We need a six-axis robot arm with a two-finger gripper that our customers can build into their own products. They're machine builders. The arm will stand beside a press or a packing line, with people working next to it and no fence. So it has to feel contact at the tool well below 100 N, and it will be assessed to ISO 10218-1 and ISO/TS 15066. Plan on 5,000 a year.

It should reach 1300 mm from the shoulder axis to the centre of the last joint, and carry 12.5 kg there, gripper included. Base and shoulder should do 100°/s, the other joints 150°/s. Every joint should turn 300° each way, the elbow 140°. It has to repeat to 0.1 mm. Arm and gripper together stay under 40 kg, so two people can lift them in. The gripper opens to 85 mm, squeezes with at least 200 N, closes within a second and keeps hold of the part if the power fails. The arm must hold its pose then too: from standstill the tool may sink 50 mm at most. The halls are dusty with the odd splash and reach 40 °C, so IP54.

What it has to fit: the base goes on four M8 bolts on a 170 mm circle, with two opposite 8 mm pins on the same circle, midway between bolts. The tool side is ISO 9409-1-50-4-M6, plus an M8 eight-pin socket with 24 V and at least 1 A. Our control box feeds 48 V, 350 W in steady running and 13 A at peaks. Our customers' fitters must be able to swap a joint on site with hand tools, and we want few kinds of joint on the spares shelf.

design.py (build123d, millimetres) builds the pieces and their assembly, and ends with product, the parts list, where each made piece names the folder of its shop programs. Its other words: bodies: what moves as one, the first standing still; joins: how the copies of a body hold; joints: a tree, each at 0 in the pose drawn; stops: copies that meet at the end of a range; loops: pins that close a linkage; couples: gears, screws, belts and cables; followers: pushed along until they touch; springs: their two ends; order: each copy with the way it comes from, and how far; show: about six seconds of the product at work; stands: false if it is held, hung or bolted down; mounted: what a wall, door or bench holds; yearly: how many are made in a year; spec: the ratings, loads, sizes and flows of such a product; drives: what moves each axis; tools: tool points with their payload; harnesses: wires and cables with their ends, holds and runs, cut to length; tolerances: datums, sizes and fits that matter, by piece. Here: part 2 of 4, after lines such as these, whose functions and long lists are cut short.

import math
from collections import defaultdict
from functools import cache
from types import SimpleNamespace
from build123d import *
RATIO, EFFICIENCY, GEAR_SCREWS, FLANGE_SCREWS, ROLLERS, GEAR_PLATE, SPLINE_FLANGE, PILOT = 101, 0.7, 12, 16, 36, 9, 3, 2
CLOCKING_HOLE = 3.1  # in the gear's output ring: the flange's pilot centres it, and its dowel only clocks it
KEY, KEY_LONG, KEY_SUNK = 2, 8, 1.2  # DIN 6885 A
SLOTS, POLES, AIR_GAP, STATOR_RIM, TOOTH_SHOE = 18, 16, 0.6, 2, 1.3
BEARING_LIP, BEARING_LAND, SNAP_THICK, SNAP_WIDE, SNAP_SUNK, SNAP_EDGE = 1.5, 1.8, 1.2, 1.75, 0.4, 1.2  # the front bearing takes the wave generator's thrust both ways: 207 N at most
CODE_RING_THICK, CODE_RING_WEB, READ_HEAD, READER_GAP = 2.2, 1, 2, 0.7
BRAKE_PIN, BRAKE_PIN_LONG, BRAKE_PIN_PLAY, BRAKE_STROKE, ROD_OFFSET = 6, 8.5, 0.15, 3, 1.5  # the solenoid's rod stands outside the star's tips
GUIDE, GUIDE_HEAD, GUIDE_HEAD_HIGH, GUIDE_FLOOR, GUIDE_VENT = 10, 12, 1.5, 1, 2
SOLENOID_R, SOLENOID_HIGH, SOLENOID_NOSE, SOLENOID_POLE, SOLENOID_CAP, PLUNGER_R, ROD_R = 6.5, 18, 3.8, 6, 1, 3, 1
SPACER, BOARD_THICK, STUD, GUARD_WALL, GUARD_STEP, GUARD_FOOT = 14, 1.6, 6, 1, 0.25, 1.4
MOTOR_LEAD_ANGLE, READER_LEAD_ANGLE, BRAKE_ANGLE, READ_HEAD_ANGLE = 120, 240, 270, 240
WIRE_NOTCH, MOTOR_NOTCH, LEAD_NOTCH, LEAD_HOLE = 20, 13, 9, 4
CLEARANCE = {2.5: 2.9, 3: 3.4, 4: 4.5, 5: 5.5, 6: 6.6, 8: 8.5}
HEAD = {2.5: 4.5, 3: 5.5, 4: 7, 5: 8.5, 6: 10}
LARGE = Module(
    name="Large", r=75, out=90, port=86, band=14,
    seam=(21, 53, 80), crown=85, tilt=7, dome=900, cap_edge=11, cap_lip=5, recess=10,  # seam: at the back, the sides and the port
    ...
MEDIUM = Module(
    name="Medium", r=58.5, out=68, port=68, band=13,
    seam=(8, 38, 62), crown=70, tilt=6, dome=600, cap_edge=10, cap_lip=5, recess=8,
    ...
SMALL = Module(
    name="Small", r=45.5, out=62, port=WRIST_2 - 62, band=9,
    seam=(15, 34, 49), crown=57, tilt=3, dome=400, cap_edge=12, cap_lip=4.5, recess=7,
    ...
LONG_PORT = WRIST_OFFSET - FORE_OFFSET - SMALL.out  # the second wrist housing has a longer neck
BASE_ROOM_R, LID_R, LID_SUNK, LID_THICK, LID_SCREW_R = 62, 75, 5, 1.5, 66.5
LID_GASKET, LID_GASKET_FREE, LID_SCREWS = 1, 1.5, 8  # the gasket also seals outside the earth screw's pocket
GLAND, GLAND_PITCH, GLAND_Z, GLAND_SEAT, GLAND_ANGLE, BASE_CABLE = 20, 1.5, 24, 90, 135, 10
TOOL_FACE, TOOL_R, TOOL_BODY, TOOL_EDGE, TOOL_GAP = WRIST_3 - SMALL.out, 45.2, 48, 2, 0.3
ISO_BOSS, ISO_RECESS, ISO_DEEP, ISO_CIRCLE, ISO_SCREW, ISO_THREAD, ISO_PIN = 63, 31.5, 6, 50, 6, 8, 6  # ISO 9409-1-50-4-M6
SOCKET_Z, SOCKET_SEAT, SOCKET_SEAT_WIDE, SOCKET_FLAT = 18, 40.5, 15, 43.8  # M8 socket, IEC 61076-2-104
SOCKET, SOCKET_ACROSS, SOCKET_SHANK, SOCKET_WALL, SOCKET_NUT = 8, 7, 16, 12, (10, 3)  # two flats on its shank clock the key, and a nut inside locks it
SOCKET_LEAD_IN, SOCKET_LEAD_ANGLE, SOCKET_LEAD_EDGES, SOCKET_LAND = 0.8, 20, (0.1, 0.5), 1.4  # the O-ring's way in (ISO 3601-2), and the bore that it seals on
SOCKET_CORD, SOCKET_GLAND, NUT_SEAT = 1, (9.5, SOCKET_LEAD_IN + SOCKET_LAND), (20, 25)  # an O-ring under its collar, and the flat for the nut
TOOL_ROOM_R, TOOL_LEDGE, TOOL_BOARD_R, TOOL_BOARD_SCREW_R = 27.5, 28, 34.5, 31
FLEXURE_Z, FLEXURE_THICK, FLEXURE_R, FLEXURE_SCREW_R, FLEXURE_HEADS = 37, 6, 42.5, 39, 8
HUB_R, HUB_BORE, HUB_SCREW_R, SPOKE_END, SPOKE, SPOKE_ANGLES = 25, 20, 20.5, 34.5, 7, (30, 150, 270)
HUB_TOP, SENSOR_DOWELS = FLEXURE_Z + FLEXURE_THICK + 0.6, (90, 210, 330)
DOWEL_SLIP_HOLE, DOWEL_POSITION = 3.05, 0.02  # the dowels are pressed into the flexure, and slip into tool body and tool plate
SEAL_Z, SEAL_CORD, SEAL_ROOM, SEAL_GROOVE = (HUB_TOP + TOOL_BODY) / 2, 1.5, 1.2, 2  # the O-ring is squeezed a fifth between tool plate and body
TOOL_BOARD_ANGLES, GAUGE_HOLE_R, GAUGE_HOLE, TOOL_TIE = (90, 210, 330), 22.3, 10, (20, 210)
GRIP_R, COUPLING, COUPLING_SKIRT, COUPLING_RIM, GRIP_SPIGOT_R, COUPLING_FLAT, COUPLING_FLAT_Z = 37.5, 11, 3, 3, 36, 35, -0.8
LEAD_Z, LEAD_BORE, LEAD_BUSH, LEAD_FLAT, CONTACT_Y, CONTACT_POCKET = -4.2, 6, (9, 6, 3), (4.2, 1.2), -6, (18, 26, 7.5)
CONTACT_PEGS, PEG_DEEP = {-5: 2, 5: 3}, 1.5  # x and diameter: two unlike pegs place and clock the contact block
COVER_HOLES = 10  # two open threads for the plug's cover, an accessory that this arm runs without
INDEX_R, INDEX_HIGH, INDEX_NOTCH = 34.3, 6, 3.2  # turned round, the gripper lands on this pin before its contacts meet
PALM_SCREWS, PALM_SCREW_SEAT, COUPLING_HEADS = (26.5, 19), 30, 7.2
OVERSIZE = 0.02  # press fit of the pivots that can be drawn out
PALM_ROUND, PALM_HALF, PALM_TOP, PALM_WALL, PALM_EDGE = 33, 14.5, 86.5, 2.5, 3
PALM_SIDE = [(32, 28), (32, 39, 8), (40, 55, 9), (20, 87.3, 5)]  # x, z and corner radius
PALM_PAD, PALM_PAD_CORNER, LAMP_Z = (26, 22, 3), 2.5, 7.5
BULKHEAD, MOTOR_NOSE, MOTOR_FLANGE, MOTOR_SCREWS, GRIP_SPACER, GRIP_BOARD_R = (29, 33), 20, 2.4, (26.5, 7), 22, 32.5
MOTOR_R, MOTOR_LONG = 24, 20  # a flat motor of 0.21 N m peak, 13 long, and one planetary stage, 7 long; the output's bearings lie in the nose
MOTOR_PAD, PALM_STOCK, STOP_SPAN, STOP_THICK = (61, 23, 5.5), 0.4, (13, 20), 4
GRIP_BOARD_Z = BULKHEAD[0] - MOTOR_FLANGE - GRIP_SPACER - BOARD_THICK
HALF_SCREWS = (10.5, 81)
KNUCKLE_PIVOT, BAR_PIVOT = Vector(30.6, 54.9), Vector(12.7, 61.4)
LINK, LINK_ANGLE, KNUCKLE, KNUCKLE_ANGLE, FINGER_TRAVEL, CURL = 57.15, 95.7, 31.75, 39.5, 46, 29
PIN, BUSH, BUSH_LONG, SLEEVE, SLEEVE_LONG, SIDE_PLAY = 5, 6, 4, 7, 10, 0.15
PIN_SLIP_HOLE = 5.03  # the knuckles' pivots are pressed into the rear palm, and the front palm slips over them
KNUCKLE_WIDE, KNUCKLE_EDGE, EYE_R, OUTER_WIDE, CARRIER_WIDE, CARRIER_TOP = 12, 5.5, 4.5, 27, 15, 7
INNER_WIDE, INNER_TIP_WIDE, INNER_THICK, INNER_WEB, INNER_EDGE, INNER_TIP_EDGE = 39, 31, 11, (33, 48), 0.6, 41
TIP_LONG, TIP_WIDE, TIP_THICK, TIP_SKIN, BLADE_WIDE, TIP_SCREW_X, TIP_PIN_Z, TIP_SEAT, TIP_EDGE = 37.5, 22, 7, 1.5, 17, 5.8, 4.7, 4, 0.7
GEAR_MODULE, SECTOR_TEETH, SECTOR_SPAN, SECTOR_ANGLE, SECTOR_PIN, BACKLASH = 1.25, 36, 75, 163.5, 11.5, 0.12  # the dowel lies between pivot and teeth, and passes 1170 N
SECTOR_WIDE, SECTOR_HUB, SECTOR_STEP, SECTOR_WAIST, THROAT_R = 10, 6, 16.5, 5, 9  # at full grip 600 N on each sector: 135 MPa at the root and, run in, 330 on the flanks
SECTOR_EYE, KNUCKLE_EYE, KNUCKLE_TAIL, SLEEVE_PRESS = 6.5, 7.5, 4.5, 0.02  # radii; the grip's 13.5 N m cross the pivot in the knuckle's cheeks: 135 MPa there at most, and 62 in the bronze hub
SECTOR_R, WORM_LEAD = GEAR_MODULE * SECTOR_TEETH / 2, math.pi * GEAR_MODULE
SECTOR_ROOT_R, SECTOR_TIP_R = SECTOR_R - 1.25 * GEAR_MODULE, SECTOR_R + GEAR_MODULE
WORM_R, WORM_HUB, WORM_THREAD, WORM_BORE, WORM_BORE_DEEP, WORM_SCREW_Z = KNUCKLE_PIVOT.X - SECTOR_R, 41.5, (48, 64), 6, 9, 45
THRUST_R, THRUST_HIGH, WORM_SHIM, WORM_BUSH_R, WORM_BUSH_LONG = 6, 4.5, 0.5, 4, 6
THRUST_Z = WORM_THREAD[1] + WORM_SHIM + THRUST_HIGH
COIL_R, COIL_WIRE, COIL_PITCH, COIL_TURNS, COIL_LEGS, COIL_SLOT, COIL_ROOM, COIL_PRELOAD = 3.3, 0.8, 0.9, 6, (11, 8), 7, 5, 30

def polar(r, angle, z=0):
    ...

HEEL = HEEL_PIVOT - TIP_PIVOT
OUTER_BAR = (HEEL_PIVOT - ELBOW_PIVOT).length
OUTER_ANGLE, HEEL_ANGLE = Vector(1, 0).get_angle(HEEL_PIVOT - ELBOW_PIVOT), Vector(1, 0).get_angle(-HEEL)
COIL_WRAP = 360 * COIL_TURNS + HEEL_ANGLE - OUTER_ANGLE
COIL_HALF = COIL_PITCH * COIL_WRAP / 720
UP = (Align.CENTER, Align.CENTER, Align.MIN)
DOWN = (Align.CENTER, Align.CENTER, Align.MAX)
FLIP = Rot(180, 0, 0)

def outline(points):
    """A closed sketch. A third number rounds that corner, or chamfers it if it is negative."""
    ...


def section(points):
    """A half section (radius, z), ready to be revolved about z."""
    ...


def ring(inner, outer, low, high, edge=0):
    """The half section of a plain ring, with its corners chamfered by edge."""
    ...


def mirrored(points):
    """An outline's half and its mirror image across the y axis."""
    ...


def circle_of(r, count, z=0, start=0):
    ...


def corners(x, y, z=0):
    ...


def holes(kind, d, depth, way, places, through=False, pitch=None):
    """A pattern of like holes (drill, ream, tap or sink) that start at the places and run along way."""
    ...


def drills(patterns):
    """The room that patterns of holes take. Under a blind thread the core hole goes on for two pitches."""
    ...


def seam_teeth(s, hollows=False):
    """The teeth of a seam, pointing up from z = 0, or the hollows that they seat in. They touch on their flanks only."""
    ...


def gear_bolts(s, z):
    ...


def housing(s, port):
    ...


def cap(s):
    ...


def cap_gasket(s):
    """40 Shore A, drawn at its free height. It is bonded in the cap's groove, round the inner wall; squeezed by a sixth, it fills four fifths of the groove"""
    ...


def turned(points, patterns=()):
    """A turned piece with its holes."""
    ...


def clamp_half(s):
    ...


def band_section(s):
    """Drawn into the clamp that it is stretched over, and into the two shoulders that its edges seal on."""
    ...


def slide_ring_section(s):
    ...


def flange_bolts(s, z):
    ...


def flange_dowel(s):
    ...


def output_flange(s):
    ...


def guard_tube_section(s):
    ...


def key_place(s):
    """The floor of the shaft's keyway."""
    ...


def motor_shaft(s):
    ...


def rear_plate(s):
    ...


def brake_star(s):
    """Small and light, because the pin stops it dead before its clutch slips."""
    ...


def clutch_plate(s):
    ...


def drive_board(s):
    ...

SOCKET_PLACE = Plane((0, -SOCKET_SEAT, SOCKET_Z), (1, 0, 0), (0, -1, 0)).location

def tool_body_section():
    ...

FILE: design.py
def sensor_dowels(r, z):
    """The dowels that clock the flexure, and back its screws' grip under the last joint's torque"""
    return [polar(r, angle, z) for angle in SENSOR_DOWELS]


def tool_body_holes():
    shoulder = SMALL.band / 2
    return [holes("sink", HEAD[3] + 0.5, FLEXURE_HEADS - shoulder, (0, 0, 1), circle_of(FLEXURE_SCREW_R, 6, shoulder)),
            holes("drill", CLEARANCE[3], FLEXURE_Z - FLEXURE_HEADS, (0, 0, -1), circle_of(FLEXURE_SCREW_R, 6, FLEXURE_Z), through=True),
            holes("ream", DOWEL_SLIP_HOLE, 4.5, (0, 0, -1), sensor_dowels(FLEXURE_SCREW_R, FLEXURE_Z)),
            holes("tap", 2.5, 6, (0, 0, -1), [polar(TOOL_BOARD_SCREW_R, a, TOOL_LEDGE) for a in TOOL_BOARD_ANGLES]),
            holes("sink", *SOCKET_GLAND, (0, 1, 0), [SOCKET_PLACE.position])]


def socket_hole():
    with BuildSketch() as hole:
        Circle(SOCKET / 2 + 0.15)
        Rectangle(SOCKET_ACROSS + 0.1, 2 * SOCKET, mode=Mode.INTERSECT)
        fillet(hole.vertices().filter_by(lambda v: abs(v.Y) > 1), 1.6)
    return SOCKET_PLACE * hole.sketch


def socket_gland_section():
    """Half section of the O-ring's bore with its lead-in, z out of the socket's seat"""
    bore, floor, clear = SOCKET_GLAND[0] / 2, -SOCKET_GLAND[1], SOCKET_SEAT_WIDE / 2 - 1
    mouth, (outer, inner) = bore + SOCKET_LEAD_IN * math.tan(math.radians(SOCKET_LEAD_ANGLE)), SOCKET_LEAD_EDGES
    return [(0, floor), (bore, floor), (bore, -SOCKET_LEAD_IN, inner), (mouth, 0, outer), (clear, 0), (clear, 3), (0, 3)]


def socket_nut_seat():
    return outline(mirrored([(NUT_SEAT[0] / 2, SOCKET_WALL - SOCKET_SEAT + y, 4.2) for y in (0, NUT_SEAT[0])]))


def make_tool_body():
    with BuildPart() as part:
        revolve(section(tool_body_section()), Axis.Z)
        add(seam_teeth(SMALL, hollows=True), mode=Mode.SUBTRACT)
        with Locations(SOCKET_PLACE):  # seat of the socket, milled right across
            Box(2 * TOOL_R, SOCKET_SEAT_WIDE, 10, align=UP, mode=Mode.SUBTRACT)
        with Locations((0, -SOCKET_FLAT, SOCKET_Z)):  # flat under the angled plug
            Box(TOOL_R, 5, TOOL_BODY, align=(Align.CENTER, Align.MAX, Align.MIN), mode=Mode.SUBTRACT)
        extrude(socket_nut_seat(), NUT_SEAT[1], dir=(0, 0, 1), mode=Mode.SUBTRACT)
        extrude(socket_hole(), SOCKET_WALL, dir=(0, 1, 0), mode=Mode.SUBTRACT)
        add(drills(tool_body_holes()), mode=Mode.SUBTRACT)
        revolve(SOCKET_PLACE * section(socket_gland_section()), Axis(SOCKET_PLACE), mode=Mode.SUBTRACT)
    return part.part


def flexure_section():
    top = FLEXURE_Z + FLEXURE_THICK
    return [(HUB_BORE / 2, FLEXURE_Z), (FLEXURE_R - 0.06, FLEXURE_Z, -0.5), (FLEXURE_R - 0.06, top), (HUB_R - 0.5, top), (HUB_R - 0.5, HUB_TOP), (HUB_BORE / 2, HUB_TOP, -0.5)]


def flexure_windows():
    with BuildSketch() as windows:
        Circle(SPOKE_END)
        Circle(HUB_R, mode=Mode.SUBTRACT)
        for angle in SPOKE_ANGLES:
            Rectangle(FLEXURE_R, SPOKE, rotation=angle, align=(Align.MIN, Align.CENTER), mode=Mode.SUBTRACT)
        fillet([v for v in windows.vertices() if abs(v.Y) > 0.01], 2.2)
    return windows.sketch


def flexure_holes():
    return [holes("tap", 3, FLEXURE_THICK, (0, 0, 1), circle_of(FLEXURE_SCREW_R, 6, FLEXURE_Z), through=True),
            holes("drill", CLEARANCE[3], HUB_TOP - FLEXURE_Z, (0, 0, 1), circle_of(HUB_SCREW_R, 6, FLEXURE_Z), through=True),
            holes("ream", 3, HUB_TOP - FLEXURE_Z, (0, 0, 1), [p for r in (FLEXURE_SCREW_R, HUB_SCREW_R) for p in sensor_dowels(r, FLEXURE_Z)], through=True)]


def make_sensor_flexure():
    with BuildPart() as part:
        revolve(section(flexure_section()), Axis.Z)
        extrude(Pos(0, 0, FLEXURE_Z) * flexure_windows(), FLEXURE_THICK, mode=Mode.SUBTRACT)
        add(drills(flexure_holes()), mode=Mode.SUBTRACT)
    return part.part


def sensor_seal_groove():
    rim, floor, low, high = FLEXURE_R - TOOL_GAP, FLEXURE_R - SEAL_ROOM, SEAL_Z - SEAL_GROOVE / 2, SEAL_Z + SEAL_GROOVE / 2
    return [(rim, low), (floor, low), (floor, high), (rim, high)]


def tool_plate_section():
    rim, pilot, boss = FLEXURE_R - TOOL_GAP, HUB_BORE / 2 - 0.015, ISO_BOSS / 2 - 0.015
    return [(0, HUB_TOP - 2), (pilot, HUB_TOP - 2, -0.4), (pilot, HUB_TOP), (rim, HUB_TOP, -0.3), *sensor_seal_groove(),
            (rim, TOOL_BODY, -0.3), (boss, TOOL_BODY), (boss, TOOL_FACE, -0.5),
            (ISO_RECESS / 2, TOOL_FACE, -0.5), (ISO_RECESS / 2, TOOL_FACE - ISO_DEEP), (0, TOOL_FACE - ISO_DEEP)]


def tool_plate_holes():
    """All are blind, so that none passes the sensor's seal."""
    return [holes("tap", ISO_SCREW, ISO_THREAD, (0, 0, -1), circle_of(ISO_CIRCLE / 2, 4, TOOL_FACE, 45)),
            holes("ream", ISO_PIN, ISO_DEEP, (0, 0, -1), [(0, -ISO_CIRCLE / 2, TOOL_FACE)]),
            holes("tap", 3, 6.5, (0, 0, 1), circle_of(HUB_SCREW_R, 6, HUB_TOP)),
            holes("ream", DOWEL_SLIP_HOLE, 4.5, (0, 0, 1), sensor_dowels(HUB_SCREW_R, HUB_TOP))]


def make_tool_plate():
    return turned(tool_plate_section(), tool_plate_holes())


def make_tool_board():
    with BuildPart() as part:
        Cylinder(TOOL_BOARD_R, BOARD_THICK, align=UP)
        with Locations(*[polar(TOOL_BOARD_SCREW_R, -a) for a in TOOL_BOARD_ANGLES]):
            Hole(1.35)
        with Locations(*[polar(GAUGE_HOLE_R, -a) for a in SPOKE_ANGLES]):
            Hole(GAUGE_HOLE / 2)
    return part.part


# ================================================================ the modules' pieces in their three sizes
def make_large_housing():
    return housing(LARGE, LARGE.port)


def make_medium_housing():
    return housing(MEDIUM, MEDIUM.port)


def make_small_housing():
    return housing(SMALL, SMALL.port)


def make_long_small_housing():
    return housing(SMALL, LONG_PORT)


def make_large_cap():
    return cap(LARGE)


def make_medium_cap():
    return cap(MEDIUM)


def make_small_cap():
    return cap(SMALL)


def make_large_cap_gasket():
    return cap_gasket(LARGE)


def make_medium_cap_gasket():
    return cap_gasket(MEDIUM)


def make_small_cap_gasket():
    return cap_gasket(SMALL)


def make_large_clamp_half():
    return clamp_half(LARGE)


def make_medium_clamp_half():
    return clamp_half(MEDIUM)


def make_small_clamp_half():
    return clamp_half(SMALL)


def make_large_band():
    return turned(band_section(LARGE))


def make_medium_band():
    return turned(band_section(MEDIUM))


def make_small_band():
    return turned(band_section(SMALL))


def make_large_slide_ring():
    return turned(slide_ring_section(LARGE))


def make_medium_slide_ring():
    return turned(slide_ring_section(MEDIUM))


def make_small_slide_ring():
    return turned(slide_ring_section(SMALL))


def make_large_output_flange():
    return output_flange(LARGE)


def make_medium_output_flange():
    return output_flange(MEDIUM)


def make_small_output_flange():
    return output_flange(SMALL)


def make_large_guard_tube():
    return turned(guard_tube_section(LARGE))


def make_medium_guard_tube():
    return turned(guard_tube_section(MEDIUM))


def make_small_guard_tube():
    return turned(guard_tube_section(SMALL))


def make_large_motor_shaft():
    return motor_shaft(LARGE)


def make_medium_motor_shaft():
    return motor_shaft(MEDIUM)


def make_small_motor_shaft():
    return motor_shaft(SMALL)


def make_large_rear_plate():
    return rear_plate(LARGE)


def make_medium_rear_plate():
    return rear_plate(MEDIUM)


def make_small_rear_plate():
    return rear_plate(SMALL)


def make_large_brake_star():
    return brake_star(LARGE)


def make_medium_brake_star():
    return brake_star(MEDIUM)


def make_small_brake_star():
    return brake_star(SMALL)


def make_large_clutch_plate():
    return clutch_plate(LARGE)


def make_medium_clutch_plate():
    return clutch_plate(MEDIUM)


def make_small_clutch_plate():
    return clutch_plate(SMALL)


def make_large_drive_board():
    return drive_board(LARGE)


def make_medium_drive_board():
    return drive_board(MEDIUM)


def make_small_drive_board():
    return drive_board(SMALL)


# ================================================================ gripper
LEAD_PLACE = Plane((0, -COUPLING_FLAT, LEAD_Z), (1, 0, 0), (0, -1, 0)).location


def coupling_section():
    low, recess = -COUPLING - COUPLING_SKIRT, ISO_BOSS / 2 + 0.04
    return [(0, -COUPLING), (recess, -COUPLING), (recess, low, -0.4), (GRIP_R, low, -0.5), (GRIP_R, COUPLING_RIM - 0.2, -0.3),
            (GRIP_SPIGOT_R, COUPLING_RIM - 0.2, -0.3), (GRIP_SPIGOT_R, 0), (0, 0)]


def coupling_holes():
    down, bolts = (0, 0, -1), circle_of(ISO_CIRCLE / 2, 4, 0, 45)
    return [holes("sink", HEAD[ISO_SCREW] + 0.5, COUPLING_HEADS, down, bolts),
            holes("drill", CLEARANCE[ISO_SCREW], COUPLING, down, bolts, through=True),
            holes("ream", ISO_PIN, COUPLING, down, [(0, -ISO_CIRCLE / 2, 0)], through=True),
            holes("ream", 3, 12 - INDEX_HIGH, down, [(0, INDEX_R, 0)]),
            holes("tap", 5, COUPLING + COUPLING_SKIRT, down, corners(*PALM_SCREWS), through=True),
            holes("drill", LEAD_BORE, COUPLING_FLAT + CONTACT_Y - CONTACT_POCKET[1] / 2, (0, 1, 0), [(0, -COUPLING_FLAT, LEAD_Z)], through=True),
            holes("tap", 3, 5, (0, 1, 0), [(x, -COUPLING_FLAT, LEAD_Z - 2) for x in (-COVER_HOLES, COVER_HOLES)]),
            *[holes("ream", d, PEG_DEEP, down, [(x, 0, -CONTACT_POCKET[2])]) for x, d in CONTACT_PEGS.items()]]


def contact_pocket():
    return outline([(v.X, v.Y + CONTACT_Y, 3.5) for v in corners(CONTACT_POCKET[0] / 2, CONTACT_POCKET[1] / 2)])


def make_coupling():
    with BuildPart() as part:
        revolve(section(coupling_section()), Axis.Z)
        with Locations((0, -COUPLING_FLAT, COUPLING_FLAT_Z)):  # flat where the lead enters
            Box(GRIP_R, 5, 20, align=(Align.CENTER, Align.MAX, Align.MAX), mode=Mode.SUBTRACT)
        extrude(contact_pocket(), CONTACT_POCKET[2], dir=(0, 0, -1), mode=Mode.SUBTRACT)
        add(drills(coupling_holes()), mode=Mode.SUBTRACT)
    return part.part


def across(pivot, y, side=1):
    """A point of the fingers' plane, moved out to y."""
    x, z = tuple(pivot)[:2]
    return Vector(side * x, y, z)


def palm_skin():
    """The outside of one half of the palm, which lies at +y."""
    with BuildPart() as skin:
        extrude(Plane.XZ * outline(mirrored(PALM_SIDE)), PALM_HALF, dir=(0, 1, 0))
        draft(skin.faces().filter_by(Axis.Y, reverse=True), Plane.ZX, 2)
        fillet(skin.faces().sort_by(Axis.Y)[-1].edges(), PALM_EDGE)
        revolve(section([(0, 0), (GRIP_SPIGOT_R - 0.15, 0, -0.5), (GRIP_SPIGOT_R - 0.1, COUPLING_RIM), (GRIP_R, COUPLING_RIM), (GRIP_R, PALM_ROUND, PALM_EDGE), (0, PALM_ROUND + 2)]), Axis.Z, 180)
        sweep_in = [(PALM_HALF - 1, PALM_ROUND - 1), (PALM_HALF + 9, PALM_ROUND - 1), (PALM_HALF + 9, PALM_ROUND), (PALM_HALF + 1, PALM_ROUND + 2, 6), (PALM_HALF - 1, PALM_ROUND + 11)]
        extrude(Plane.YZ * outline(sweep_in), PALM_SCREWS[0], both=True)
    return skin.part


def palm_motor_room():
    with BuildPart() as room:
        with BuildSketch(Plane.XY.offset(-1)):
            Circle(GRIP_R - 3.3)
        extrude(amount=BULKHEAD[0] + 1.5, taper=1.8)
        with BuildSketch(Plane.XY.offset(-1)):
            for screw in corners(*PALM_SCREWS):
                SlotCenterPoint(screw * 1.1, screw, 9.5)
        extrude(amount=BULKHEAD[0] + 1.5, taper=-1.8, mode=Mode.SUBTRACT)
        with BuildSketch(Plane.XY.offset(BULKHEAD[0] - PALM_STOCK)):  # pad under the motor's flange
            RectangleRounded(*MOTOR_PAD)
        extrude(amount=2, taper=-10, mode=Mode.SUBTRACT)
    return room.part

def finger_stops():
    """Where each sector's flank lies when the fingers are fully open: x along the flank, y into the palm's wall."""
    turn = KNUCKLE_ANGLE + SECTOR_ANGLE - FINGER_TRAVEL
    waist = KNUCKLE_PIVOT + polar(SECTOR_WAIST, turn - 90)
    flank = KNUCKLE_PIVOT + polar(SECTOR_TIP_R, turn - SECTOR_SPAN / 2) - waist
    return [Plane(across(waist + flank.normalized() * sum(STOP_SPAN) / 2, 0, side), across(flank, 0, side), (0, side, 0)) for side in (1, -1)]


def palm_gear_room():
    cheek, deep = KNUCKLE_WIDE / 2 + SIDE_PLAY, PALM_HALF - PALM_WALL
    with BuildPart() as room:
        extrude(Plane.XZ * outline(mirrored([(29, BULKHEAD[1], 2), (29, 39.7, 10), (36.6, 54.9, 6), (18.3, 84, 2.5)])), deep, dir=(0, 1, 0))
        draft(room.faces().filter_by(Axis.Y, reverse=True), Plane.ZX, 3)
        extrude(Plane.YZ * outline([(0, 46), (cheek, 46.4), (cheek, 67), (0, 67.4)]), 45, both=True)  # windows of the knuckles
        for pivot, y, r in ((KNUCKLE_PIVOT, cheek, 5.5), (BAR_PIVOT, cheek + 1, 4.6), (HALF_SCREWS, 0, 3.6)):
            with BuildSketch(*[Plane(across(pivot, y, side), z_dir=(0, 1, 0)) for side in (1, -1)]):
                Circle(r)
            extrude(amount=deep - y, taper=-3, mode=Mode.SUBTRACT)
        for wide, low, high in ((2 * THRUST_R + 1, THRUST_Z - PALM_STOCK, THRUST_Z + WORM_BUSH_LONG + 1), (3, THRUST_Z + 2, PALM_TOP)):  # seat of the worm's bearings, and the rib behind it
            with BuildSketch(Plane((0, 0, (low + high) / 2), (1, 0, 0), (0, 1, 0))):
                RectangleRounded(wide, high - low, 1)
            extrude(amount=deep, taper=-2, mode=Mode.SUBTRACT)
        for stop in finger_stops():
            with BuildSketch(Plane(stop.origin + stop.y_dir * (STOP_THICK - PALM_STOCK) / 2, stop.x_dir, (0, 1, 0))):
                RectangleRounded(STOP_SPAN[1] - STOP_SPAN[0], STOP_THICK + PALM_STOCK, 0.6)
            extrude(amount=deep, taper=-2, mode=Mode.SUBTRACT)
        revolve(section(ring(0, WORM_BUSH_R - PALM_STOCK, THRUST_Z - 1, THRUST_Z + WORM_BUSH_LONG + 1.5)), Axis.Z, 180)
        revolve(section(ring(0, MOTOR_NOSE / 2 - PALM_STOCK, BULKHEAD[0] - PALM_STOCK, BULKHEAD[1] + 1)), Axis.Z, 180)
    return room.part


def motor_face():
    with BuildSketch(Plane.XY.offset(BULKHEAD[0])) as face:
        RectangleRounded(*MOTOR_PAD)
        offset(amount=0.5)
    return face.sketch


def palm_seats():
    """The milled seats of motor, thrust bearing and bush, and the fingers' stops"""
    with BuildPart() as seats:
        extrude(motor_face(), -2)
        with Locations((0, 0, BULKHEAD[0])):
            Cylinder(MOTOR_NOSE / 2, BULKHEAD[1] - BULKHEAD[0] + 1, align=UP)
        with Locations((0, 0, THRUST_Z)):
            Box(2 * THRUST_R + 4, 2 * THRUST_R + 1, 2, align=DOWN)
            Cylinder(WORM_BUSH_R, WORM_BUSH_LONG, align=UP)
        with Locations((0, 0, THRUST_Z + WORM_BUSH_LONG)):
            Sphere(WORM_BUSH_R, 0, 90, align=UP)
        with Locations(*finger_stops()):
            Box(STOP_SPAN[1] - STOP_SPAN[0] + 2, 1, SECTOR_WIDE + 1, align=(Align.CENTER, Align.MAX, Align.CENTER))
    return seats.part


def palm_holes(front):
    out, back, cheek = (0, 1, 0), (0, -1, 0), KNUCKLE_WIDE / 2 + SIDE_PLAY
    pair = lambda pivot, y: [across(pivot, y, side) for side in (1, -1)]
    shared = [holes("ream", PIN_SLIP_HOLE if front else PIN, 6.2, out, pair(KNUCKLE_PIVOT, cheek)),
              holes("ream", PIN, PALM_HALF - cheek, out, pair(BAR_PIVOT, cheek), through=True),
              holes("tap", 3, BULKHEAD[1] - BULKHEAD[0] + 1.2, (0, 0, 1), corners(*MOTOR_SCREWS, BULKHEAD[0])[:2], through=True),
              holes("drill", CLEARANCE[5], PALM_SCREW_SEAT, (0, 0, 1), corners(*PALM_SCREWS)[:2], through=True),
              holes("sink", HEAD[5] + 0.3, 12, (0, 0, -1), corners(*PALM_SCREWS, PALM_SCREW_SEAT + 12)[:2])]
    if front:
        return [*shared, holes("tap", 3, 8, out, pair(HALF_SCREWS, 0)), holes("drill", 3, 5, back, [(0, GRIP_R, LAMP_Z)], through=True)]
    return [*shared, holes("sink", HEAD[3] + 0.5, 3.5, back, pair(HALF_SCREWS, PALM_HALF)), holes("drill", CLEARANCE[3], PALM_HALF, out, pair(HALF_SCREWS, 0), through=True)]


def index_notch():
    with BuildSketch() as notch:
        SlotCenterPoint((0, INDEX_R - 2), (0, INDEX_R + 0.5), INDEX_NOTCH)
    return notch.sketch


def palm(front):
    with BuildPart() as part:
        add(palm_skin())
        add([palm_motor_room(), palm_gear_room()], mode=Mode.SUBTRACT)
        add(palm_seats(), mode=Mode.SUBTRACT)
        if not front:
            extrude(index_notch(), INDEX_HIGH + 0.5, mode=Mode.SUBTRACT)
        split(bisect_by=Plane.XY.offset(PALM_TOP), keep=Keep.BOTTOM)
        add(drills(palm_holes(front)), mode=Mode.SUBTRACT)
    return part.part


def make_front_palm():
    return palm(front=True)


def make_rear_palm():
    return palm(front=False)


WORM_HUB_R = WORM_R - 1.25 * GEAR_MODULE - 0.1


def worm_section():
    hub, tip, journal, (low, high) = WORM_HUB_R, WORM_R + GEAR_MODULE, WORM_BORE / 2 - 0.02, WORM_THREAD
    top = THRUST_Z + WORM_BUSH_LONG - 0.5
    return [(0, WORM_HUB + WORM_BORE_DEEP), (WORM_BORE / 2, WORM_HUB + WORM_BORE_DEEP), (WORM_BORE / 2, WORM_HUB), (hub, WORM_HUB, -0.3), (hub, low), (tip, low), (tip, high),
            (journal, high), (journal, top, -0.4), (0, top)]


WORM_ROOT_GAP = WORM_LEAD / 2 - 2.5 * GEAR_MODULE * math.tan(math.radians(20))
TOOTH_OFFSET = 90 / SECTOR_TEETH  # a quarter pitch, so that one sector, turned over, meshes on the worm's other side
WORM_GROOVE_Z = KNUCKLE_PIVOT.Y - SECTOR_R * math.radians((KNUCKLE_ANGLE + SECTOR_ANGLE + TOOTH_OFFSET) % (360 / SECTOR_TEETH))


def worm_holes():
    return [holes("tap", 4, 4.5, (0, -1, 0), [(0, 6.5, WORM_SCREW_Z)], through=True)]


def make_worm():
    root, deep = WORM_R - 1.25 * GEAR_MODULE, 2.4 * GEAR_MODULE
    narrow, wide = WORM_ROOT_GAP / 2, WORM_ROOT_GAP / 2 + deep * math.tan(math.radians(20))
    with BuildPart() as groove:
        with BuildLine():
            path = Helix(WORM_LEAD, WORM_LEAD, WORM_R)
        sweep(section([(root, -narrow), (root + deep, -wide), (root + deep, wide), (root, narrow)]), path, is_frenet=True)
    with BuildPart() as part:
        revolve(Rot(0, 0, 45) * section(worm_section()), Axis.Z)
        for turn in range(-3, 4):
            add(Pos(0, 0, WORM_GROOVE_Z + turn * WORM_LEAD) * groove.part, mode=Mode.SUBTRACT)
        add(drills(worm_holes()), mode=Mode.SUBTRACT)
    return part.part


def sector_blank():
    half = [(3, SECTOR_EYE, 5), (-SECTOR_EYE, SECTOR_EYE, SECTOR_EYE - 0.1)]
    eye = [*half, *[(x, -y, radius) for x, y, radius in reversed(half)]]
    with BuildSketch() as blank:
        with BuildLine():
            rim = CenterArc((0, 0), SECTOR_TIP_R, -SECTOR_SPAN / 2, SECTOR_SPAN)
            Polyline(rim @ 1, *[p[:2] for p in eye], rim @ 0)
        make_face()
        for x, y, radius in eye:
            fillet(blank.vertices().sort_by_distance((x, y, 0))[0], radius)
    return blank.sketch


def sector_holes():
    return [holes("ream", d, SECTOR_WIDE, (0, 0, -1), [(x, 0, SECTOR_WIDE / 2)], through=True) for d, x in ((SLEEVE, 0), (3, SECTOR_PIN))]


GAP_ANGLES = [TOOTH_OFFSET + (k + 0.5) * 360 / SECTOR_TEETH for k in range(-4, 4)]


def throat(z):
    """How far the teeth move outward, z beside the worm's axis."""
    return THROAT_R - math.sqrt(THROAT_R ** 2 - z ** 2)


def sector_flank(r, side, z):
    """A point on the flank of a gap that lies on x."""
    involute = lambda r: math.tan(angle := math.acos(min(SECTOR_R * math.cos(math.radians(20)) / r, 1))) - angle
    half_gap = (WORM_LEAD / 4 + BACKLASH / 2 - throat(z) * math.tan(math.radians(20))) / SECTOR_R + involute(r) - involute(SECTOR_R)
    twist = z * WORM_LEAD / (2 * math.pi * WORM_R) / SECTOR_R
    return polar(r, math.degrees(side * half_gap + twist))


def sector_gap(z):
    root, tip = SECTOR_ROOT_R + throat(z), SECTOR_TIP_R + 0.2
    with BuildSketch(Plane.XY.offset(z)) as gap:
        with BuildLine():
            flanks = [ThreePointArc(*[sector_flank(r, side, z) for r in (root, (root + tip) / 2, tip)]) for side in (1, -1)]
            for end in (0, 1):
                Line(flanks[0] @ end, flanks[1] @ end)
        make_face()
    return gap.sketch


def make_worm_sector():
    """A worm wheel's sector: its teeth curve round the worm, and bear along lines"""
    with BuildPart() as cutter:
        loft([sector_gap(k * (SECTOR_WIDE + 0.4) / 4) for k in range(-2, 3)])
    with BuildPart() as part:
        extrude(sector_blank(), SECTOR_WIDE / 2, both=True)
        with Locations(*[turn * Pos(SECTOR_STEP, 0, SECTOR_HUB / 2) for turn in (Location(), FLIP)]):  # the hub goes into the knuckle's fork
            Box(2 * SECTOR_R, 2 * SECTOR_R, SECTOR_WIDE, align=(Align.MAX, Align.CENTER, Align.MIN), mode=Mode.SUBTRACT)
        add([Rot(0, 0, angle) * cutter.part for angle in GAP_ANGLES], mode=Mode.SUBTRACT)
        add(drills(sector_holes()), mode=Mode.SUBTRACT)
    return part.part


def eyes(d, wide, *places, kind="ream"):
    """Holes right through a finger link."""
    return holes(kind, d, wide, (0, 0, -1), [Vector(p) + (0, 0, wide / 2) for p in places], through=True)


def knuckle_outline():
    """The arm, the eye round the pivot, and a tapered tail that reaches inward to the sector's dowel."""
    side = math.degrees(math.acos((KNUCKLE_EYE - KNUCKLE_TAIL) / SECTOR_PIN))
    tail = polar(SECTOR_PIN, SECTOR_ANGLE)
    flanks = [[polar(KNUCKLE_EYE, SECTOR_ANGLE + k * side), tail + polar(KNUCKLE_TAIL, SECTOR_ANGLE + k * side)][::k] for k in (1, -1)]
    with BuildSketch() as shape:
        add(outline([(0, -KNUCKLE_EDGE), (KNUCKLE - 12, -KNUCKLE_EDGE, 20), (KNUCKLE, -EYE_R), (KNUCKLE, EYE_R), (KNUCKLE - 6, KNUCKLE_EDGE, 10), (0, KNUCKLE_EDGE)]))
        for centre, r in (((KNUCKLE, 0), EYE_R), ((0, 0), KNUCKLE_EYE), (tail, KNUCKLE_TAIL)):
            with Locations(centre):
                Circle(r)
        add(outline([(p.X, p.Y) for flank in flanks for p in flank][::-1]))
        fillet([v for v in shape.vertices() if 0 < v.X < KNUCKLE_EYE and abs(abs(v.Y) - KNUCKLE_EDGE) < 0.01], 30)
    return shape.sketch


def knuckle_fork():
    """The fork for the sector's hub, seen from the knuckle's edge"""
    floor, mouth, half = SECTOR_EYE + 2.5, -2 * SECTOR_PIN, SECTOR_HUB / 2 + 0.05
    return Plane.XZ * outline([(mouth, -half), (floor, -half, 2.2), (floor, half, 2.2), (mouth, half)])


def knuckle_holes():
    return [eyes(SLEEVE, KNUCKLE_WIDE, (0, 0)), eyes(BUSH, KNUCKLE_WIDE, (KNUCKLE, 0)), eyes(3, KNUCKLE_WIDE, polar(SECTOR_PIN, SECTOR_ANGLE))]


def make_knuckle():
    with BuildPart() as part:
        extrude(knuckle_outline(), KNUCKLE_WIDE / 2, both=True)
        extrude(knuckle_fork(), 2 * KNUCKLE_EYE, both=True, mode=Mode.SUBTRACT)
        add(drills(knuckle_holes()), mode=Mode.SUBTRACT)
    return part.part


BAR_EDGE, BAR_BACK, HEEL_FORK, BAR_POCKETS, BAR_POCKET_FLOOR = 0.8, -7.5, 7, ((10, 21), (24, 38.5)), -1.5
BAR_FORKS = ((KNUCKLE_EDGE, -1, KNUCKLE_WIDE), (OUTER_BAR - HEEL_FORK, 1, CARRIER_WIDE))  # floor, way out and the link in it


def outer_bar_outline():
    end = OUTER_BAR + 6.5
    return outline([(-6.5, BAR_BACK, 6), (end, BAR_BACK, 6.5), (end, 7, 6.5), (end - 11, 7, 6), (end - 16, 5.5, 8), (18, 5.5, 8), (8, 14.5, 5), (-1.5, 14.5, 5), (-6.5, 3, 6)])


def outer_bar_fork(wide):
    """A fork of the outer bar, seen along the bar; the bar's back closes it."""
    return Plane.YZ * outline([(BAR_BACK + 1.3, -wide / 2 - SIDE_PLAY, 1.6), (20, -wide / 2 - SIDE_PLAY), (20, wide / 2 + SIDE_PLAY), (BAR_BACK + 1.3, wide / 2 + SIDE_PLAY, 1.6)])


def outer_bar_pockets():
    """Two pockets lighten the bar from its inner face."""
    with BuildSketch(Plane.ZX.offset(BAR_POCKET_FLOOR)) as pockets:
        for near, far in BAR_POCKETS:
            with Locations((0, (near + far) / 2)):
                RectangleRounded(CARRIER_WIDE, far - near, 2.2)
    return pockets.sketch


def outer_bar_holes():
    return [eyes(PIN, OUTER_WIDE, (0, 0), (OUTER_BAR, 0)), eyes(5, OUTER_WIDE, (3.5, 9), kind="drill"),
            holes("drill", 1.2, COIL_LEGS[0] - HEEL_FORK + 0.5, (-1, 0, 0), [(OUTER_BAR - HEEL_FORK, 0.2 - COIL_R, -COIL_HALF)])]


def make_outer_bar():
    with BuildPart() as part:
        extrude(outer_bar_outline(), OUTER_WIDE / 2, both=True)
        chamfer(part.faces().filter_by(Axis.Z).edges(), BAR_EDGE)
        for floor, way, wide in BAR_FORKS:
            extrude(Pos(floor, 0, 0) * outer_bar_fork(wide), 20, dir=(way, 0, 0), mode=Mode.SUBTRACT)
        extrude(outer_bar_pockets(), 20, dir=(0, 1, 0), mode=Mode.SUBTRACT)
        add(drills(outer_bar_holes()), mode=Mode.SUBTRACT)
    return part.part


def inner_bar_outline():
    with BuildSketch() as shape:
        SlotCenterPoint((LINK / 2, 0), (LINK, 0), INNER_THICK)
    return shape.sketch


def inner_bar_plan():
    """An H: long cheeks outside the palm, a web, and short cheeks outside the tip carrier."""
    palm_side, carrier_side, (near, far) = PALM_HALF + 2 * SIDE_PLAY, CARRIER_WIDE / 2 + SIDE_PLAY, INNER_WEB
    start, end = -INNER_THICK / 2, LINK + INNER_THICK / 2
    return Plane.ZX * outline(mirrored([(palm_side, near, 2.2), (palm_side, start), (INNER_WIDE / 2, start), (INNER_WIDE / 2, near + 2, 3), (INNER_TIP_WIDE / 2, near + 6, 3),
                                        (INNER_TIP_WIDE / 2, end), (carrier_side, end), (carrier_side, far, 2.2)]))


def inner_bar_holes():
    cheeks = [holes("drill", 2.5, 5, (0, 0, -side), [(x, 0, side * INNER_WIDE / 2) for x in (17, 25)], through=True) for side in (1, -1)]
    return [eyes(BUSH, INNER_WIDE, (0, 0)), eyes(PIN, INNER_WIDE, (LINK, 0)), *cheeks]


def make_inner_bar():
    with BuildPart() as tip_end:
        extrude(inner_bar_outline(), INNER_TIP_WIDE / 2, both=True)
        chamfer(tip_end.faces().filter_by(Axis.Z).edges(), INNER_EDGE)
    with BuildPart() as part:
        extrude(inner_bar_outline(), INNER_WIDE / 2, both=True)
        chamfer(part.faces().filter_by(Axis.Z).edges(), INNER_EDGE)
        split(bisect_by=Plane.YZ.offset(INNER_TIP_EDGE), keep=Keep.BOTTOM)
        add(tip_end.part)
        extrude(inner_bar_plan(), INNER_THICK, both=True, mode=Mode.INTERSECT)
        add(drills(inner_bar_holes()), mode=Mode.SUBTRACT)
    return part.part


COIL_PLACE, HEEL_PLACE = Pos(HEEL) * Rot(0, 0, OUTER_ANGLE), Pos(HEEL) * Rot(0, 0, HEEL_ANGLE)
COIL_ROOTS = [Rot(0, 0, turn) * Pos(0, -COIL_R, side * COIL_HALF) * Rot(0, 90 * side, 0) for side, turn in ((-1, 0), (1, COIL_WRAP))]  # z along each leg


def tip_carrier_outline():
    with BuildSketch() as shape:
        SlotCenterPoint(HEEL / 2, HEEL, 2 * EYE_R)
        add(outline([(-EYE_R, 0), (13, -2), (10, CARRIER_TOP), (-EYE_R, CARRIER_TOP)]))
        fillet(shape.vertices().sort_by_distance((12, 0.5, 0))[0], 4.5)
    return shape.sketch


def tip_carrier_holes():
    leg = (HEEL_PLACE * Pos(COIL_ROOM, 0.2 - COIL_R, COIL_HALF)).position
    return [eyes(BUSH, CARRIER_WIDE, (0, 0), HEEL), holes("tap", 4, 15, (0, -1, 0), [(TIP_SCREW_X, CARRIER_TOP, 0)], through=True),
            holes("ream", 2, 3.5, (0, -1, 0), [(TIP_SCREW_X, CARRIER_TOP, TIP_PIN_Z)]),
            holes("drill", 1.2, COIL_LEGS[1] - COIL_ROOM + 0.5, polar(1, HEEL_ANGLE), [leg])]


def make_tip_carrier():
    with BuildPart() as part:
        extrude(tip_carrier_outline(), CARRIER_WIDE / 2, both=True)
        with Locations(HEEL_PLACE):  # slot for the torsion spring
            Box(2 * COIL_ROOM, 30, COIL_SLOT, mode=Mode.SUBTRACT)
        add(drills(tip_carrier_holes()), mode=Mode.SUBTRACT)
    return part.part


def fingertip_outline():
    """The boss, and the blade that the pad is moulded over."""
    face, end = TIP_SKIN - TIP_THICK, TIP_LONG - TIP_SKIN
    return outline([(face, 0), (10.5, 0), (10.5, 7, 2), (3, 13, 2), (-TIP_SKIN, 13, 2.2), (-TIP_SKIN, end, 1), (face, end, 1)])


def fingertip_holes():
    return [holes("sink", HEAD[4] + 0.5, 10, (0, -1, 0), [(TIP_SCREW_X, TIP_SEAT + 10, 0)]),
            holes("drill", CLEARANCE[4], TIP_SEAT, (0, 1, 0), [(TIP_SCREW_X, 0, 0)], through=True),
            holes("ream", 2, 2.7, (0, 1, 0), [(TIP_SCREW_X, 0, TIP_PIN_Z)])]


def fingertip_blank():
    with BuildPart() as blank:
        extrude(fingertip_outline(), BLADE_WIDE / 2, both=True)
        chamfer(blank.faces().filter_by(Axis.Z).edges(), TIP_EDGE)
    return blank.part


def make_fingertip():
    with BuildPart() as part:
        add(fingertip_blank())
        add(drills(fingertip_holes()), mode=Mode.SUBTRACT)
    return part.part


def make_finger_pad():
    with BuildPart() as part:
        extrude(Plane.ZY * outline(mirrored([(TIP_WIDE / 2, 0, 1.5), (TIP_WIDE / 2, TIP_LONG, 2.5)])), TIP_THICK, dir=(-1, 0, 0))
        fillet(part.faces().filter_by(Axis.X).edges(), 0.8)
        add(fingertip_blank(), mode=Mode.SUBTRACT)
    return part.part


def make_palm_pad():
    with BuildPart() as part:
        with BuildSketch():
            RectangleRounded(*PALM_PAD[:2], PALM_PAD_CORNER)
        extrude(amount=PALM_PAD[2])
    return part.part


def make_finger_spring():
    """Opening and curling both wind it tighter: 330 MPa at rest and 1080 at most"""
    with BuildPart() as part:
        revolve(section(ring(COIL_R - COIL_WIRE / 2 - 0.01, COIL_R + COIL_WIRE / 2 + 0.01, -COIL_HALF - COIL_WIRE / 2 - 0.01, COIL_HALF + COIL_WIRE / 2 + 0.01)), Axis.Z)
        for root, leg in zip(COIL_ROOTS, COIL_LEGS):
            with BuildSketch(root):
                Circle(COIL_WIRE / 2)
            extrude(amount=leg)
    return part.part


def make_gripper_board():
    with BuildPart() as part:
        with BuildSketch():
            Circle(GRIP_BOARD_R)
            with Locations(*corners(*PALM_SCREWS)):
                Circle(6, mode=Mode.SUBTRACT)
            with Locations(*corners(*MOTOR_SCREWS)):
                Circle(1.6, mode=Mode.SUBTRACT)
        extrude(amount=BOARD_THICK)
    return part.part


# ================================================================ bought parts
def make_cap_screw(d, length):  # ISO 4762
    with BuildPart() as part:
        revolve(section([(0, -length), (d / 2, -length, -0.12 * d), (d / 2, 0), (HEAD[d] / 2, 0), (HEAD[d] / 2, d, -0.1 * d), (0, d)]), Axis.Z)
        with BuildSketch(Plane.XY.offset(d)):
            RegularPolygon({2.5: 2, 3: 2.5}.get(d, d - 1) / 2, 6, major_radius=False)
        extrude(amount=-0.55 * d, mode=Mode.SUBTRACT)
    return part.part


def make_button_screw(length):  # ISO 7380 M3
    with BuildPart() as part:
        revolve(section([(0, -length), (1.5, -length, -0.35), (1.5, 0), (2.85, 0), (2.85, 0.25), (2.3, 1.2, 1.5), (1.2, 1.65), (0, 1.65)]), Axis.Z)
        with BuildSketch(Plane.XY.offset(1.65)):
            RegularPolygon(1, 6, major_radius=False)
        extrude(amount=-1, mode=Mode.SUBTRACT)
    return part.part


def make_dowel(d, length):  # ISO 2338 m6
    return turned(ring(0, d / 2 + 0.005, 0, length, 0.3))


def make_pull_dowel(d, length):  # form of DIN 7979, oversize, with M3 in one end
    return turned(ring(0, (d + OVERSIZE) / 2, 0, length, 0.3), [holes("drill", 3, 6, (0, 0, -1), [(0, 0, length)])])


def make_post(length):
    """Hexagon spacer M3, with a stud below and a thread above."""
    with BuildPart() as part:
        with BuildSketch():
            RegularPolygon(2.5, 6, major_radius=False, rotation=30)
        extrude(amount=length)
        Cylinder(1.5, STUD, align=DOWN)
        with Locations((0, 0, length)):
            Hole(1.5, 8)
    return part.part


def make_bearing_ring(s, outer):
    """The outer ring with its seals, or the inner ring with the row of balls as a bead"""
    bore, outside, wide = s.bearing
    r, seat = bore / 2 + (1.95 if outer else 1.9), (outside if outer else bore) / 2
    return turned([(seat, 0, -0.3), (r, 0), (r, wide / 2 - 1.5), (r + 2, wide / 2 - 0.7), (r + 2, wide / 2 + 0.7), (r, wide / 2 + 1.5), (r, wide), (seat, wide, -0.3)])


def make_shaft_seal(s):
    shaft, seat, wide = s.seal[0] / 2, s.seal[1] / 2 + 0.05, s.seal[2]
    return turned([(shaft, 0.6), (shaft + 1.5, 0.3), (shaft + 2, wide - 1.2), (seat - 1.2, wide - 1.2), (seat - 1.2, 0), (seat, 0), (seat, wide, -0.5), (shaft + 0.6, wide), (shaft, 1.6)])


def make_circlip(s):  # DIN 471
    with BuildPart() as part:
        with BuildSketch():
            with Locations((-0.5, 0)):
                Circle(s.star_seat_r + 2.2)
            with Locations((s.star_seat_r + 1.5, 0)):
                RectangleRounded(4.5, 9, 1.5)
                Rectangle(8, 1.5, mode=Mode.SUBTRACT)
                with Locations((0.2, 2.6), (0.2, -2.6)):
                    Circle(0.9, mode=Mode.SUBTRACT)
            Circle(s.circlip[2] / 2, mode=Mode.SUBTRACT)
        extrude(amount=s.circlip[1])
    return part.part


def make_snap_ring(s):
    groove = s.bearing[0] / 2 - SNAP_SUNK
    with BuildPart() as part:
        revolve(section(ring(groove, groove + SNAP_WIDE, -SNAP_THICK, 0)), Axis.Z, 345)
    return part.part


def raceway(s, side):
    """The V of a crossed roller race, in the outer ring (1) or the output ring (-1)."""
    deep = s.roller / math.sqrt(2) + 0.02
    return [(s.race_r + side * 0.25, s.race - deep + 0.25), (s.race_r + side * deep, s.race), (s.race_r + side * 0.25, s.race + deep - 0.25)]


def make_output_reader(s):
    with BuildPart() as part:
        with Locations(Rot(0, 0, READER_LEAD_ANGLE) * Pos(s.race_r + 0.3, 0, s.ring_back)):
            Box(s.bolt_r + 2 - s.race_r, 8, 5, align=(Align.MIN, Align.CENTER, Align.MAX))
    return part.part


def make_gear_outer_ring(s):
    bore = s.race_r + 0.25
    with BuildPart() as part:
        revolve(section([(bore, s.ring_face), *raceway(s, 1), (bore, s.ring_back), (s.gear_r - 0.015, s.ring_back), (s.gear_r - 0.015, s.ring_face, -0.3)]), Axis.Z)
        add(drills([holes("sink", HEAD[s.screw] + 0.5, s.gear_heads - s.ring_face, (0, 0, 1), gear_bolts(s, s.ring_face)),
                    holes("drill", CLEARANCE[s.screw], s.gear_long, (0, 0, 1), gear_bolts(s, s.ring_face))]), mode=Mode.SUBTRACT)
        with Locations(Rot(0, 0, READER_LEAD_ANGLE) * Pos(0, 0, s.ring_back)):  # pocket of the output encoder's reader
            Box(s.bolt_r + 2.3, 8, 5, align=(Align.MIN, Align.CENTER, Align.MAX), mode=Mode.SUBTRACT)
    return part.part


def make_gear_output_ring(s):
    """Toothed ring, inner race and output face in one, with an inner flange behind the shaft's front bearing."""
    seat = s.bearing[1] / 2 + 0.015
    rim, plate, top, teeth = s.race_r - 0.25, s.gear_face + GEAR_PLATE, s.ring_back - 0.5, s.pitch_r + 0.15
    return turned([(seat, s.gear_face, -0.5), (rim, s.gear_face, -0.3), *raceway(s, -1), (rim, top - 4), (rim - 1.2, top - 4), (rim - 1.2, top), (teeth + 1.5, top),
                   (teeth + 1.5, s.cam + s.face), (teeth, s.cam + s.face), (teeth, plate),
                   (seat + 3, plate), (seat + 2, plate + BEARING_LIP), (seat - BEARING_LAND, plate + BEARING_LIP), (seat - BEARING_LAND, plate), (seat, plate)],
                  [holes("drill", s.screw, GEAR_PLATE - 1, (0, 0, 1), flange_bolts(s, s.gear_face)), holes("ream", CLOCKING_HOLE, 4.5, (0, 0, 1), [flange_dowel(s)])])


def make_output_code_ring(s):
    return turned(ring(s.race_r - 1.45, s.race_r - 0.25, s.ring_back - 4.5, s.ring_back - 0.5))


def make_crossed_rollers(s):
    with BuildPart() as part:
        revolve(section(ring(s.race_r - 0.15, s.race_r + 0.15, s.race - 0.6, s.race + 0.6)), Axis.Z)  # cage
        with Locations(*[Rot(0, 0, k * 360 / ROLLERS) * Pos(s.race_r, 0, s.race) * Rot(0, 45 * (-1) ** k, 0) for k in range(ROLLERS)]):
            Cylinder(s.roller / 2, s.roller - 0.2)
    return part.part


def make_flexspline(s):
    bore, web = s.pitch_r - 0.7, s.gear_seat - 1
    return turned([(bore, s.cam), (s.pitch_r, s.cam), (s.pitch_r, web - 0.7), (s.race_r + 0.5, web - 0.7), (s.race_r + 0.5, s.ring_back), (s.gear_r - 0.015, s.ring_back),
                   (s.gear_r - 0.015, s.gear_seat, -0.6), (s.race_r + 0.5, s.gear_seat), (s.race_r + 0.5, web), (bore, web)],
                  [holes("drill", CLEARANCE[s.screw], SPLINE_FLANGE, (0, 0, 1), gear_bolts(s, s.ring_back)),
                   holes("drill", LEAD_HOLE, SPLINE_FLANGE, (0, 0, 1), [polar(s.bolt_r, READER_LEAD_ANGLE, s.ring_back)])])


def make_wave_generator(s):
    """The oval cam in its thin ball bearing, drawn round"""
    bore, rim, low, high = s.cam_seat_r, s.pitch_r - 0.8, s.cam, s.cam + s.face
    with BuildPart() as part:
        revolve(section([(bore, low - 1), (bore + 1.3, low - 1), (bore + 3, low), (bore + 3, low + 1.5), (rim - 1.2, low + 1.5), (rim - 1.2, low), (rim, low),
                         (rim, high), (rim - 1.2, high), (rim - 1.2, high - 1.5), (rim - 5, high - 1.5), (rim - 5, high), (bore, high, -0.2)]), Axis.Z)
        with Locations(key_place(s)):
            Box(2 * s.face, KEY, KEY + 0.2, align=UP, mode=Mode.SUBTRACT)
    return part.part


def make_shaft_key():
    with BuildPart() as part:
        with BuildSketch():
            SlotOverall(KEY_LONG, KEY)
        extrude(amount=KEY)
    return part.part


def stator_slots(s):
    """The room for the copper, between parallel teeth, their shoes and the yoke"""
    with BuildSketch(Plane.XY.offset(s.stack_low)) as slots:
        Circle(s.stator_r - s.yoke)
        Circle(s.gap_r + TOOTH_SHOE, mode=Mode.SUBTRACT)
        with PolarLocations(s.gap_r, SLOTS, 180 / SLOTS):
            Rectangle(s.stator_r - s.gap_r, s.stator_tooth, align=(Align.MIN, Align.CENTER), mode=Mode.SUBTRACT)
    return slots.sketch


def make_stator_stack(s):
    with BuildPart() as part:
        revolve(section(ring(s.gap_r, s.stator_r - 0.02, s.stack_low, s.stack_high, 0.4)), Axis.Z)
        extrude(stator_slots(s), s.stack, mode=Mode.SUBTRACT)
        with Locations((0, 0, s.stack_low)), PolarLocations(s.gap_r, SLOTS):
            Box(5, 1.2, s.stack, align=UP, mode=Mode.SUBTRACT)
    return part.part


def make_stator_windings(s):
    with BuildPart() as part:
        extrude(stator_slots(s), s.stack)
        for low in (s.stack_low - s.winding, s.stack_high):
            revolve(section(ring(s.gap_r + TOOTH_SHOE, s.stator_r - STATOR_RIM - 0.5, low, low + s.winding, 0.8)), Axis.Z)
    return part.part


def make_rotor(s):
    with BuildPart() as part:
        revolve(section(ring(s.rotor_r, s.gap_r - AIR_GAP, s.stack_low - 2, s.stack_high + 2, 0.4)), Axis.Z)
        with Locations((0, 0, s.stack_low - 2)), PolarLocations(s.gap_r - AIR_GAP, POLES):
            Box(4.5, 0.6, s.stack + 4, align=UP, mode=Mode.SUBTRACT)
    return part.part


def make_read_head():
    with BuildPart() as part:
        Box(8, 12, READ_HEAD, align=DOWN)
    return part.part


def make_solenoid():
    hole, bore, top = ROD_R + 0.05, PLUNGER_R + 0.05, SOLENOID_HIGH - SOLENOID_CAP
    return turned([(hole, -SOLENOID_NOSE), (3, -SOLENOID_NOSE), (3, 0), (SOLENOID_R, 0), (SOLENOID_R, SOLENOID_HIGH, -0.5), (hole, SOLENOID_HIGH),
                   (hole, top), (bore, top), (bore, SOLENOID_POLE), (hole, SOLENOID_POLE)])


def make_plunger():
    """Drawn pulled in. The rod pushes the pin, and a finger on the tail releases the brake by hand."""
    tip, top, tail = GUIDE_HEAD_HIGH - SPACER - BOARD_THICK, SOLENOID_HIGH - SOLENOID_CAP - BRAKE_STROKE, SOLENOID_HIGH + 0.5
    return turned([(0, tip), (ROD_R, tip, -0.2), (ROD_R, SOLENOID_POLE), (PLUNGER_R, SOLENOID_POLE), (PLUNGER_R, top), (ROD_R, top), (ROD_R, tail, -0.2), (0, tail)])


def hexagon_on(points, flats, low, high):
    """A turned fitting with a hexagon for the spanner."""
    with BuildPart() as part:
        with BuildSketch(Plane.XY.offset(low)):
            RegularPolygon(flats / 2, 6, major_radius=False)
            if bore := min(p[0] for p in points):
                Circle(bore, mode=Mode.SUBTRACT)
        extrude(amount=high - low)
        revolve(section(points), Axis.Z)
    return part.part


def make_solenoid_nut():
    return hexagon_on(ring(3, 3.9, -2, 0), 8, -2, 0)


def make_base_lid_gasket():
    """Drawn squeezed between lid and base."""
    return turned(ring(BASE_ROOM_R, LID_R, 0, LID_GASKET), [holes("drill", CLEARANCE[3], LID_GASKET, (0, 0, 1), circle_of(LID_SCREW_R, LID_SCREWS), through=True)])


def make_cable_gland():
    return hexagon_on([(BASE_CABLE / 2, -8), (GLAND / 2, -8, -0.8), (GLAND / 2, 0), (11, 0), (11, 22, 5), (BASE_CABLE / 2, 22)], 24, 0, 14)


TIE_MOUNT = (6, 16, 4)


def make_tie_mount():
    wide, long, high = TIE_MOUNT
    with BuildPart() as part:
        with BuildSketch(Plane.ZX):
            add(outline(mirrored([(long / 2, 0), (long / 2, -1.2), (3.5, -1.2), (3, -high, 0.6)])[::-1]))
            with Locations((0, -2)):
                Rectangle(3.4, 1.6, mode=Mode.SUBTRACT)
        extrude(amount=wide / 2, both=True)
    return part.part

def make_tool_socket():
    r = SOCKET / 2
    with BuildPart() as part:
        revolve(section([(0, -SOCKET_SHANK), (r, -SOCKET_SHANK, -0.4), (r, 0), (r + 1.5, 0), (r + 1.5, 1.5), (r, 1.5), (r, 8, -0.4), (0, 8)]), Axis.Z)
        with Locations((0, 0, -SOCKET_GLAND[1])), PolarLocations(SOCKET_ACROSS / 2, 2):
            Box(r, SOCKET, SOCKET_SHANK, align=(Align.MIN, Align.CENTER, Align.MAX), mode=Mode.SUBTRACT)
    return part.part


def make_socket_nut():
    flats, high = SOCKET_NUT
    return hexagon_on(ring(SOCKET / 2, flats / 2 - 0.1, -high, 0), flats, -high, 0)


def make_socket_seal():
    with BuildPart() as part:
        Torus((SOCKET + SOCKET_CORD) / 2, SOCKET_CORD / 2)
    return part.part


PLUG_AXIS, PLUG_LONG, PLUG_COLLAR, NUT_GROOVE = 15.5, 19, 9.5, (4.8, 5.6)


def make_tool_plug():
    with BuildPart() as part:
        with BuildSketch(Plane.XY.offset(PLUG_AXIS - 5)):
            add(outline(mirrored([(5, -5, 4.5), (4.2, PLUG_LONG, 1.5)])))
        extrude(amount=10)
        fillet(part.faces().sort_by(Axis.Z)[-1].edges(), 1.2)
        revolve(section([(0, 8), (3.5, 8), (3.5, PLUG_COLLAR), (4.5, PLUG_COLLAR, 0.4), (4.5, PLUG_AXIS), (0, PLUG_AXIS)]), Axis.Z)
    return part.part


def make_plug_nut():
    with BuildPart() as part:
        revolve(section([(4, 2.5), (5.2, 2.5, -0.4), (5.2, PLUG_COLLAR, -0.4), (3.5, PLUG_COLLAR), (3.5, 8), (4, 8)]), Axis.Z)
        revolve(section(ring(4.7, 6, *NUT_GROOVE)), Axis.Z, mode=Mode.SUBTRACT)
        with PolarLocations(5.3, 24):
            Box(0.6, 0.6, 2 * PLUG_AXIS, rotation=(0, 0, 45), mode=Mode.SUBTRACT)
    return part.part


def make_lead_bush():
    """Its barbed shank is squeezed in the bore, and so grips the flat lead."""
    with BuildPart() as part:
        with BuildSketch():
            RectangleRounded(*LEAD_BUSH[:2], 1.5)
        extrude(amount=LEAD_BUSH[2], taper=5)
        revolve(section([(0, -6), (LEAD_BORE / 2 - 0.3, -6), (LEAD_BORE / 2 + 0.2, -4), (LEAD_BORE / 2, -4), (LEAD_BORE / 2, 0), (0, 0)]), Axis.Z)
        Box(*LEAD_FLAT, 20, mode=Mode.SUBTRACT)
    return part.part


def make_sensor_seal():
    with BuildPart() as part:
        Torus(FLEXURE_R - SEAL_ROOM / 2, SEAL_CORD / 2)
    return part.part


def make_strain_gauge():
    """The grids lie at both ends of the spoke, where it bends most and in opposite senses."""
    with BuildPart() as part:
        Box(SPOKE_END - HUB_R - 1, SPOKE - 1, 0.4, align=DOWN)
    return part.part


CONTACTS, CONTACT_PITCH = (5, 2), 2.54


def make_contact_block():
    with BuildPart() as part:
        with Locations((0, 0, -CONTACT_POCKET[2])):
            Box(14, 6, CONTACT_POCKET[2] + 1, align=UP)
        with GridLocations(CONTACT_PITCH, CONTACT_PITCH, *CONTACTS):
            Cylinder(0.5, GRIP_BOARD_Z, align=UP)
        for x, d in CONTACT_PEGS.items():
            add(Pos(x, 0, -CONTACT_POCKET[2]) * turned(ring(0, d / 2 - 0.025, 0.2 - PEG_DEEP, 1, 0.3)))
    return part.part


def make_grip_motor():
    back, flange, nose = BULKHEAD[0] - MOTOR_LONG, BULKHEAD[0] - MOTOR_FLANGE, WORM_HUB - THRUST_HIGH
    with BuildPart() as part:
        with BuildSketch(Plane.XY.offset(flange)):
            RectangleRounded(2 * MOTOR_SCREWS[0] + 7, 2 * MOTOR_SCREWS[1] + 7, 5)
            with Locations(*corners(*MOTOR_SCREWS)):
                Circle(1.6, mode=Mode.SUBTRACT)
        extrude(amount=MOTOR_FLANGE)
        revolve(section([(0, back), (MOTOR_R, back, -0.8), (MOTOR_R, BULKHEAD[0]), (MOTOR_NOSE / 2 - 0.02, BULKHEAD[0]), (MOTOR_NOSE / 2 - 0.02, nose, -0.5),
                         (WORM_BORE / 2 + 0.03, nose), (WORM_BORE / 2 + 0.03, BULKHEAD[0]), (0, BULKHEAD[0])]), Axis.Z)
    return part.part


def make_grip_motor_shaft():
    with BuildPart() as part:
        revolve(section(ring(0, WORM_BORE / 2 - 0.01, BULKHEAD[0] + 0.1, WORM_HUB + WORM_BORE_DEEP - 1, 0.3)), Axis.Z)
        with Locations((0, WORM_BORE / 2 - 0.5, WORM_HUB)):
            Box(8, 2, 12, align=(Align.CENTER, Align.MIN, Align.MIN), mode=Mode.SUBTRACT)
    return part.part
